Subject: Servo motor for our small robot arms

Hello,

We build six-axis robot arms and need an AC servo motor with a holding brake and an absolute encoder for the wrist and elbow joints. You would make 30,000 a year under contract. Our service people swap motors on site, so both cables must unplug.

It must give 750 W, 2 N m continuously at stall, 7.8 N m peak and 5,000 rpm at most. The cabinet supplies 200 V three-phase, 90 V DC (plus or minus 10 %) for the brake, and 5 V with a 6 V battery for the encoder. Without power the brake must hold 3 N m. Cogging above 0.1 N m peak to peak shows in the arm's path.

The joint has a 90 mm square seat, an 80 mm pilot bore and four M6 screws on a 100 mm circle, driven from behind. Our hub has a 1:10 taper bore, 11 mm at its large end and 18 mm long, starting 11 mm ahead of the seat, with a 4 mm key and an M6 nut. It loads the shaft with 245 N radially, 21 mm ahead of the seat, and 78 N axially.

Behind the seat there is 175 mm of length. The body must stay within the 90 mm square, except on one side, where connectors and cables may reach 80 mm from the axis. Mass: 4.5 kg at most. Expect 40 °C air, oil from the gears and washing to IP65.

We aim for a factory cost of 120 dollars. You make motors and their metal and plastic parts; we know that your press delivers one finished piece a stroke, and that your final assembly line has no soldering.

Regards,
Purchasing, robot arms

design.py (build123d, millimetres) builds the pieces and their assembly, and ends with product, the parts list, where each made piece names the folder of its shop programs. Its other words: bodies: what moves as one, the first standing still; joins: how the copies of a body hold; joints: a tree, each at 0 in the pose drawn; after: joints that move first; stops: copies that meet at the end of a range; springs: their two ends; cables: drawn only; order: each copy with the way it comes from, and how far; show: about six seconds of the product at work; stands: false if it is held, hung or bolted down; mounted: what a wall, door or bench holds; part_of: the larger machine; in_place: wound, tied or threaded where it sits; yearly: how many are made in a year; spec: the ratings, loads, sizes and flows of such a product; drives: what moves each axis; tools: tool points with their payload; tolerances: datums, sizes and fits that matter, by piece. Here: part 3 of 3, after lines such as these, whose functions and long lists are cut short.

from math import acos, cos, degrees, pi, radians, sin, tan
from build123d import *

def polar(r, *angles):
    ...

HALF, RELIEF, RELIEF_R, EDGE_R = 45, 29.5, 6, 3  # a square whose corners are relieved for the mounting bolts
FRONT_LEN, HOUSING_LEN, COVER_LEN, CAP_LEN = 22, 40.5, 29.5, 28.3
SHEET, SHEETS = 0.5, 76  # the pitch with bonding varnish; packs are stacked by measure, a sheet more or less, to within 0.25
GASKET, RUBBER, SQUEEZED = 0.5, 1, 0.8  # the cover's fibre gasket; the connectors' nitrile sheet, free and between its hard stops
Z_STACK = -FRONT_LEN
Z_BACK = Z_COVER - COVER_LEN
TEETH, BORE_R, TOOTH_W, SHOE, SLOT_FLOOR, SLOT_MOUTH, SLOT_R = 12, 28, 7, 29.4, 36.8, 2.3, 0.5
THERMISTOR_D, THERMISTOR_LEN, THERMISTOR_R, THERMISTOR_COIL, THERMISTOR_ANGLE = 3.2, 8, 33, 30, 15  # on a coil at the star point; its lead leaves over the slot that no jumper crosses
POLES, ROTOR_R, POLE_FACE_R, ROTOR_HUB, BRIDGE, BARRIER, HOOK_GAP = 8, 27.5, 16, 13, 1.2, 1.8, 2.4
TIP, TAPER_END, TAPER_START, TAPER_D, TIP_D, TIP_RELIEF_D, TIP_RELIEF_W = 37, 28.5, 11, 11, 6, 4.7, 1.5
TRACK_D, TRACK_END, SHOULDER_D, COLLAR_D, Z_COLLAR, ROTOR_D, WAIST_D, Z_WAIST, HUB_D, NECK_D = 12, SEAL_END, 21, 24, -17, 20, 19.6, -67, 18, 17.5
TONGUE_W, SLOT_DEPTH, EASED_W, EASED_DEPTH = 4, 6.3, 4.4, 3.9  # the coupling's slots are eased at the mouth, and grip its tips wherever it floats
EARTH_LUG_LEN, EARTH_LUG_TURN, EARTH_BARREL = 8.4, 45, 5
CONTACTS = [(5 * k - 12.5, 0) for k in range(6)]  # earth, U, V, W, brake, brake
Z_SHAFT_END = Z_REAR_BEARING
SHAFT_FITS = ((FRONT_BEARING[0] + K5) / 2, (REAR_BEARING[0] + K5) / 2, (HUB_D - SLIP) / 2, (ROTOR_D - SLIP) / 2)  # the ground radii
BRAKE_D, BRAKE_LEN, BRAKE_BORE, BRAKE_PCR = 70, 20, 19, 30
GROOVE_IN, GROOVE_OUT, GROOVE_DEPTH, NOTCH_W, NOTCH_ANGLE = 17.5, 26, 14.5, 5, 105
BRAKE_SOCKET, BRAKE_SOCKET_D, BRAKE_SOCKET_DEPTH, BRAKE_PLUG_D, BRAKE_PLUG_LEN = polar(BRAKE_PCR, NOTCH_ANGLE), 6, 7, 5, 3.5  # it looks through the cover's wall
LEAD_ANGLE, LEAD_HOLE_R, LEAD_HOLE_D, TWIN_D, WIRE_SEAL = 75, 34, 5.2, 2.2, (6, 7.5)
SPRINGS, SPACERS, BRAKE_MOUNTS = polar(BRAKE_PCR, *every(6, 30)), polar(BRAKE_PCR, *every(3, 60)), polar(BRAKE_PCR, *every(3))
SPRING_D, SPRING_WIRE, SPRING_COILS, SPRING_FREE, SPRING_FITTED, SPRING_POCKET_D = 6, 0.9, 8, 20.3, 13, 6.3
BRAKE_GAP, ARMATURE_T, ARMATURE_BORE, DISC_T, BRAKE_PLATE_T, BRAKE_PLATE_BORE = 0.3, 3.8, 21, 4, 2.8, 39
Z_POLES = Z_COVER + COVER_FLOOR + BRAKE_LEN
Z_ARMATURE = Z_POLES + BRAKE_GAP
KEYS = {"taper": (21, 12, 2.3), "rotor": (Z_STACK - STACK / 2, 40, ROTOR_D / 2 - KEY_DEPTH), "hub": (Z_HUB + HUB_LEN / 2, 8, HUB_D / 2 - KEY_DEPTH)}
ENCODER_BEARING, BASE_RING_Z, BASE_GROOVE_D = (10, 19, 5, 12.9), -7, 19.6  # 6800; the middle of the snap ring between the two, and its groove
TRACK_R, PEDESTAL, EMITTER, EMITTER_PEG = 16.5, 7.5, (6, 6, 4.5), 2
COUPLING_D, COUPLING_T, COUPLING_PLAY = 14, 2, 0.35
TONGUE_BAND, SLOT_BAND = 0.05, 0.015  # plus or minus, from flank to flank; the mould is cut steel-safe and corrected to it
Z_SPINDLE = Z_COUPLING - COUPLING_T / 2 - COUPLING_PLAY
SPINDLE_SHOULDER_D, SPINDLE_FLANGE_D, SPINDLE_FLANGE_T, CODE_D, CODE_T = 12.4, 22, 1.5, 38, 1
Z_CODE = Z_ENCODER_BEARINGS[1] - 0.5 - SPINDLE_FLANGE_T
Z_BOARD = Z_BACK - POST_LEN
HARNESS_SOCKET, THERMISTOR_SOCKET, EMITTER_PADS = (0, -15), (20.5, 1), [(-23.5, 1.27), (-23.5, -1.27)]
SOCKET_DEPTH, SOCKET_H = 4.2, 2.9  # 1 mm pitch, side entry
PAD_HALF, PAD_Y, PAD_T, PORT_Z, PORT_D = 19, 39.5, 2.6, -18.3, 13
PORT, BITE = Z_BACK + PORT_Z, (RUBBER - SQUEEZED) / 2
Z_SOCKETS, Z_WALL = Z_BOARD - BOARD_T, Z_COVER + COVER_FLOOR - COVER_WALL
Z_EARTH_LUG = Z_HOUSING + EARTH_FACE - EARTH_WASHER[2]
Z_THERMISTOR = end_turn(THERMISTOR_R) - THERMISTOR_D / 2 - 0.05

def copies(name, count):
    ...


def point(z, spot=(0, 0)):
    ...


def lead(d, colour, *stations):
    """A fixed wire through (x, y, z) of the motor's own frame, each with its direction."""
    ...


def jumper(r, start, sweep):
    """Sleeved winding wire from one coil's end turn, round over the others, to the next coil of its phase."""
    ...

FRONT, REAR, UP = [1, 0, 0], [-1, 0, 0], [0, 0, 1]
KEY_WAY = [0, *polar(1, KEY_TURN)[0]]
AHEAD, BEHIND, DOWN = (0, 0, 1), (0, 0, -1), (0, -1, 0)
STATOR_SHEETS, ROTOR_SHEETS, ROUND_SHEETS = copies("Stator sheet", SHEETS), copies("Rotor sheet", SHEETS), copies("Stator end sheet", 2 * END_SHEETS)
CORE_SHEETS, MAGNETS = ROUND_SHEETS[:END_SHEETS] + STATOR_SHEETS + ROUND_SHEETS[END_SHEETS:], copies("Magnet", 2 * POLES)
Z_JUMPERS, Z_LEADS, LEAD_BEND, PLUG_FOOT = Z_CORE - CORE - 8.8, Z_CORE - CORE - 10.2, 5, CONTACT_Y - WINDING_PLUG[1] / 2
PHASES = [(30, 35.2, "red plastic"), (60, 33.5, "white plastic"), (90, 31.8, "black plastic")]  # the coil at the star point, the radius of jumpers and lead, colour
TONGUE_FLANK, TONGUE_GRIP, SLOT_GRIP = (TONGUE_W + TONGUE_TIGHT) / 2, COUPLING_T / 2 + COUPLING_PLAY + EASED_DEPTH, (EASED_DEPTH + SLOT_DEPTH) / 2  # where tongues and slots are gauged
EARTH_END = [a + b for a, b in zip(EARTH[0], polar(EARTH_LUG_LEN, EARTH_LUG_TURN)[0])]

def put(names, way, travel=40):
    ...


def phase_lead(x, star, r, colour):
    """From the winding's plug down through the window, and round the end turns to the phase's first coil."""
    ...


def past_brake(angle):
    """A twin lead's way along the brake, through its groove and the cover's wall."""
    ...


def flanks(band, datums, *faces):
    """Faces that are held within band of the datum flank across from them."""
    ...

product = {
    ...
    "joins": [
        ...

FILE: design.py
        ["Encoder plug-1", "Encoder receptacle-1", "press"], ["Encoder cable stub-1", "Encoder plug nut-1", "press"],  # the plug's own latch and cable gland
        ["Rating plate-1", STATOR_SHEETS[30], "glue"],  # stuck on all over, across the stack and the bracket
        *[[label, "Rear cover-1", "glue"] for label in copies("Warning label", 2)],
    ],
    "joints": [
        {"name": "brake", "type": "slide", "on": "stator", "moves": "armature", "at": point(Z_ARMATURE), "axis": REAR, "range": [0, BRAKE_GAP]},
        {"name": "shaft", "type": "hinge", "on": "stator", "moves": "rotor", "at": point(0), "axis": FRONT, "after": {"brake": BRAKE_GAP}},
    ],
    "stops": [{"joint": "brake", "at": 0, "between": ["Armature-1", "Friction disc-1"]}, {"joint": "brake", "at": BRAKE_GAP, "between": ["Armature-1", "Brake body-1"]}],
    "springs": [{"copy": name, "from": ["stator", point(Z_ARMATURE - SPRING_FITTED, spot)], "to": ["armature", point(Z_ARMATURE, spot)]} for name, spot in zip(copies("Brake spring", 6), SPRINGS)],
    "drives": [
        {"joint": "shaft", "by": ["Stator coil-1", "Magnet-1"], "rated": 2, "peak": 7.8, "speed": 30000, "brake": True},  # 0.6 N m/A: 3.3 A, and 14 A as the teeth begin to saturate; 5000 rpm
    ],
    "tools": [{"on": "Shaft-1", "at": point(KEYS["taper"][0]), "payload_kg": 25}],
    # Supplies, all from the amplifier's cabinet, which holds their fuses and current limit, and whose stop circuit cuts both the phases and the brake:
    #   200 V three-phase PWM, 3.3 A, 14 A peak: power plug, pins 2 to 4, winding plug, sleeved 0.75 mm2 leads, four coils in series a phase, star point
    #   earth: the long pin 1, winding plug, 0.75 mm2 lead, lug between serrated washers on a bare seat of the rear housing
    #   90 V DC, 0.3 A: pins 5 and 6, winding plug, twin lead, brake plug and socket, brake coil; its suppressor is in the cabinet
    #   5 V, 0.15 A, and the 6 V battery: encoder plug, receptacle, harness, J1 of the board, with the RS-422 request and data pairs
    #   3.3 V from the board's regulator: thermistor (twin lead to J2); through a diode, or from the battery, each behind a switch: receiver, emitter (two leads to its pads)
    "cables": [
        lead(1.6, "green plastic", ((CONTACTS[0][0], PLUG_FOOT, Z_LEADS), DOWN), ((EARTH_END[0], EARTH_END[1] + LEAD_BEND, Z_LEADS), DOWN), ((*EARTH_END, Z_EARTH_LUG + EARTH_BARREL), BEHIND)),
        *[phase_lead(x, *phase) for (x, _), phase in zip(CONTACTS[1:], PHASES)],
        *[jumper(r, star + 90 * k, 90) for star, r, _ in PHASES for k in range(3)],
        *[jumper(30.6, star, 30) for star, _, _ in PHASES[:2]],
        lead(TWIN_D, "yellow plastic", ((10, PLUG_FOOT, Z_LEADS), DOWN), ((10, 42.5, Z_LEADS), DOWN), *past_brake(LEAD_ANGLE),
             ((0.5, 31, Z_WALL - 12.3), (-1, -0.23, 0)), ((*BRAKE_SOCKET[0], Z_WALL - BRAKE_PLUG_LEN), AHEAD)),
        *[lead(0.8, "yellow plastic", ((*polar(BRAKE_PCR, a)[0], Z_POLES - BRAKE_LEN + BRAKE_SOCKET_DEPTH), AHEAD), ((*polar(GROOVE_OUT - 0.6, a)[0], Z_POLES - 7.5), (*polar(-1, a)[0], 0)))
          for a in (NOTCH_ANGLE - 2, NOTCH_ANGLE + 2)],
        lead(TWIN_D, "white plastic", ((*[a + b for a, b in zip(*polar(THERMISTOR_R, THERMISTOR_COIL), *polar(THERMISTOR_LEN / 2, THERMISTOR_COIL - 90))], Z_THERMISTOR), (*polar(1, THERMISTOR_COIL - 90)[0], 0)),
             *past_brake(THERMISTOR_ANGLE), ((32.5, THERMISTOR_SOCKET[1], Z_SOCKETS + 5.5), BEHIND),
             *[((THERMISTOR_SOCKET[0] + x, THERMISTOR_SOCKET[1], Z_SOCKETS - SOCKET_H / 2), (-1, 0, 0)) for x in (5, 3.6)]),
        *[lead(0.6, colour, ((-TRACK_R - EMITTER[0] / 2, y, Z_BACK - PEDESTAL - 2), (-1, 0, 0)), ((x, y, Z_BACK - PEDESTAL - 6), BEHIND), ((x, y, Z_BOARD), BEHIND))
          for (x, y), colour in zip(EMITTER_PADS, ("red plastic", "black plastic"))],
        # The harness lies in a loop, so that its plug is reached with the cap held off
        lead(2.6, "grey plastic", ((0, PAD_Y + SQUEEZED - 6, PORT - 3.5), DOWN), ((-8.5, 25.5, Z_SOCKETS - 4.4), (-1, 0, 0)), ((-17, 17, Z_SOCKETS - 4.4), DOWN),
             ((-8.5, 8.5, Z_SOCKETS - 4.4), (1, 0, 0)), ((0, 0, Z_SOCKETS - 3.6), (0, -1, 0.2)), ((0, HARNESS_SOCKET[1] + 3.6, Z_SOCKETS - SOCKET_H / 2), DOWN)),
    ],
    "order": [
        {"put": ["Front bracket-1"]}, put(["Front bearing outer-1", "Front bearing inner-1"], FRONT), put("Bore ring-1", FRONT),
        # The stack is bonded on a mandrel through its bore, which brings the round sheets true with it
        {"group": "wound stator", "steps": [
            {"put": CORE_SHEETS[:1]}, *[put(sheet, REAR, 5) for sheet in CORE_SHEETS[1:]], put("Spring pin-1", REAR, 55),
            put("End insulator-1", FRONT), put("End insulator-2", REAR), put(copies("Slot liner", TEETH), REAR, 60),
            {"put": copies("Stator coil", TEETH), "in_place": "wound"}, put(copies("Slot wedge", TEETH), REAR, 60), put("Thermistor-1", REAR)]},
        put("@wound stator", REAR), put("Rear housing-1", REAR), put(copies("Tie bolt", 4), REAR, 100),
        # The winding's plug comes out through the window and goes on the pins in view; the insert snaps home; then, through the open rear,
        # the three phase leads are drawn round and laced to the end turns, and the earth is screwed down and measured
        {"group": "insert", "steps": [{"put": ["Power insert-1"]}, put(["Earth pin-1", *copies("Contact pin", 5)], REAR, 25), put("Winding plug-1", FRONT, 20)]},
        put("@insert", REAR), put("Earth washer-1", REAR), put("Earth lug-1", REAR), put("Earth washer-2", REAR), put("Earth screw-1", REAR),
        {"group": "rotor pack", "steps": [
            {"put": ["Rotor plate-1"]}, *[put(sheet, REAR, 5) for sheet in ROTOR_SHEETS[:SHEETS // 2]], put(MAGNETS[:POLES], REAR, 25),
            *[put(sheet, REAR, 5) for sheet in ROTOR_SHEETS[SHEETS // 2:]], put(MAGNETS[POLES:], REAR, 25), put("Rotor plate-2", REAR), put(copies("Rotor rod", POLES), REAR, 50)]},
        {"group": "brake coil", "steps": [{"put": ["Bobbin-1"]}, {"put": ["Brake coil-1"], "in_place": "wound"}]},
        # A splined mandrel centres the disc until the springs hold it
        {"group": "brake", "steps": [
            {"put": ["Brake body-1"]}, put("@brake coil", FRONT), put("Brake socket-1", REAR), put(copies("Brake spring", 6), FRONT), put(copies("Brake spacer", 3), FRONT),
            put("Armature-1", FRONT), put("Friction disc-1", FRONT), put("Brake plate-1", FRONT), put(copies("Plate screw", 3), FRONT)]},
        {"group": "cover", "steps": [{"put": ["Rear cover-1"]}, put("Dowel-1", REAR), put("Cover gasket-1", FRONT)]},
        {"group": "rotor", "steps": [
            {"put": ["Shaft-1"]}, put("Rotor key-1", KEY_WAY), put("@rotor pack", REAR, 110), put("Rotor wave washer-1", REAR, 70), put("Rotor ring-1", REAR, 70),
            put("Hub key-1", KEY_WAY), put("Brake hub-1", REAR, 55), put("Hub ring-1", REAR, 45),
            # Here it is balanced in two planes to G2.5, with a half key on the taper. The brake finds its spline in view;
            # the cover slides over the bearing, and slides off it again for service once the brake's screws are out
            put("@brake", REAR, 55), put(["Rear bearing outer-1", "Rear bearing inner-1"], REAR), put("@cover", REAR), put(copies("Brake screw", 3), REAR)]},
        # A sleeve on the tip runs in the front bearing, and two rods in the cover's holes, so the magnets never touch the stator. With the cover 25 off,
        # the plugs of brake and thermistor are pushed through it; then a nut on the tip draws the shaft home against the bearing's inner ring
        put("@rotor", REAR, 145), put(copies("Cover screw", 4), REAR, 50), put("Shaft ring-1", FRONT, 45), put("Oil seal-1", FRONT, 45),
        put(copies("Wire seal", 2), REAR), put("Brake plug-1", REAR), put("Wave washer-1", REAR), put("Coupling-1", REAR),
        {"group": "spindle", "steps": [{"put": ["Encoder spindle-1"]}, put(["Encoder bearing outer-2", "Encoder bearing inner-2"], FRONT), put("Encoder spacer-1", FRONT)]},
        {"group": "board", "steps": [{"put": ["Encoder board-1"]}, put("Receiver-1", FRONT), put(["Harness socket-1", "Thermistor socket-1"], REAR)]},
        {"group": "encoder", "steps": [
            {"put": ["Encoder base-1"]}, put("Encoder bore ring-1", FRONT), put("Emitter-1", REAR), put("@spindle", REAR), put("Encoder wave washer-1", FRONT),
            put(["Encoder bearing outer-1", "Encoder bearing inner-1"], FRONT), put("Spindle ring-1", FRONT), put("Code disc-1", REAR), put("@board", REAR), put(copies("Board screw", 3), REAR)]},
        put("@encoder", REAR), put(copies("Encoder screw", 4), REAR), put("Thermistor plug-1", [0, 1, 0]),
        {"put": ["Harness plug-1"], "path": [[0, 0, 5], [-15, 0, 0]]},

        {"group": "cap", "steps": [
            {"put": ["Encoder cap-1"]}, put(copies("Cap sleeve", 4), REAR), put(copies("Sleeve seal", 4), FRONT), put("Cap gasket-1", FRONT),
            put("Receptacle gasket-1", UP), put("Encoder receptacle-1", UP), put(copies("Receptacle screw", 4), UP)]},
        put("@cap", REAR), put(copies("Cap screw", 4), REAR),
        put("Power gasket-1", REAR, 90), {"put": ["Power plug-1", "Power cable bush-1"], "path": [[-10, 0, 0], [0, 0, 35]]}, put(copies("Plug screw", 2), REAR, 90),
        put(["Encoder plug-1", "Encoder plug nut-1"], UP), {"put": ["Encoder cable stub-1"], "path": [[12, 0, 0], [0, 0, 30]]},
        put("Rating plate-1", UP), put("Warning label-1", [0, 1, 0]), put("Warning label-2", [0, -1, 0]), put("Taper key-1", KEY_WAY), put("Spring washer-1", FRONT), put("Shaft nut-1", FRONT),
    ],
    "show": [
        {"move": {"brake": BRAKE_GAP}, "seconds": 0.5},
        {"move": {"shaft": 720}, "seconds": 2.2},
        {"move": {"shaft": 450}, "seconds": 1},
        {"move": {"shaft": 540}, "seconds": 0.6},
        {"move": {"shaft": 0}, "seconds": 1.4},
        {"move": {"brake": 0}, "seconds": 0.5},
    ],
    "tolerances": {
        "Coupling": flanks(TONGUE_BAND, [[COUPLING_D / 2 - 1, 0, COUPLING_T / 2], [-TONGUE_FLANK, 0, TONGUE_GRIP], [0, -TONGUE_FLANK, -TONGUE_GRIP]], [TONGUE_FLANK, 0, TONGUE_GRIP], [0, TONGUE_FLANK, -TONGUE_GRIP]),
        "Shaft": flanks(SLOT_BAND, [[0, SHAFT_FITS[3], Z_STACK], [0, COLLAR_D / 2 - 1, Z_COLLAR], [-TONGUE_W / 2, 3, Z_SHAFT_END + SLOT_GRIP]], [TONGUE_W / 2, 3, Z_SHAFT_END + SLOT_GRIP]),
        "Encoder spindle": flanks(SLOT_BAND, [[0, ENCODER_BEARING[0] / 2, -2 * SLOT_DEPTH], [0, SPINDLE_FLANGE_D / 2 - 1, Z_CODE - Z_SPINDLE], [0, -TONGUE_W / 2, -SLOT_GRIP]], [0, TONGUE_W / 2, -SLOT_GRIP]),
    },
    "stands": False, "mounted": ["Front bracket-1"], "part_of": "robot joint",
    "spec": {
        "grams": 3800, "volts": 200, "watts": 750, "ip": 65,
        "size": [TIP - Z_BACK + CAP_LEN, 2 * HALF, None],
        "mates": [["Front bracket-1", "PCD 100"], ["Shaft-1", "M6"]],
        "loads": [{"on": "Shaft-1", "newtons": 245, "way": [0, 0, -1], "at": point(KEYS["taper"][0])}, {"on": "Shaft-1", "newtons": 78, "way": REAR, "at": point(TIP)}, {"joint": "shaft", "newton_metres": 7.8}],
    },
}
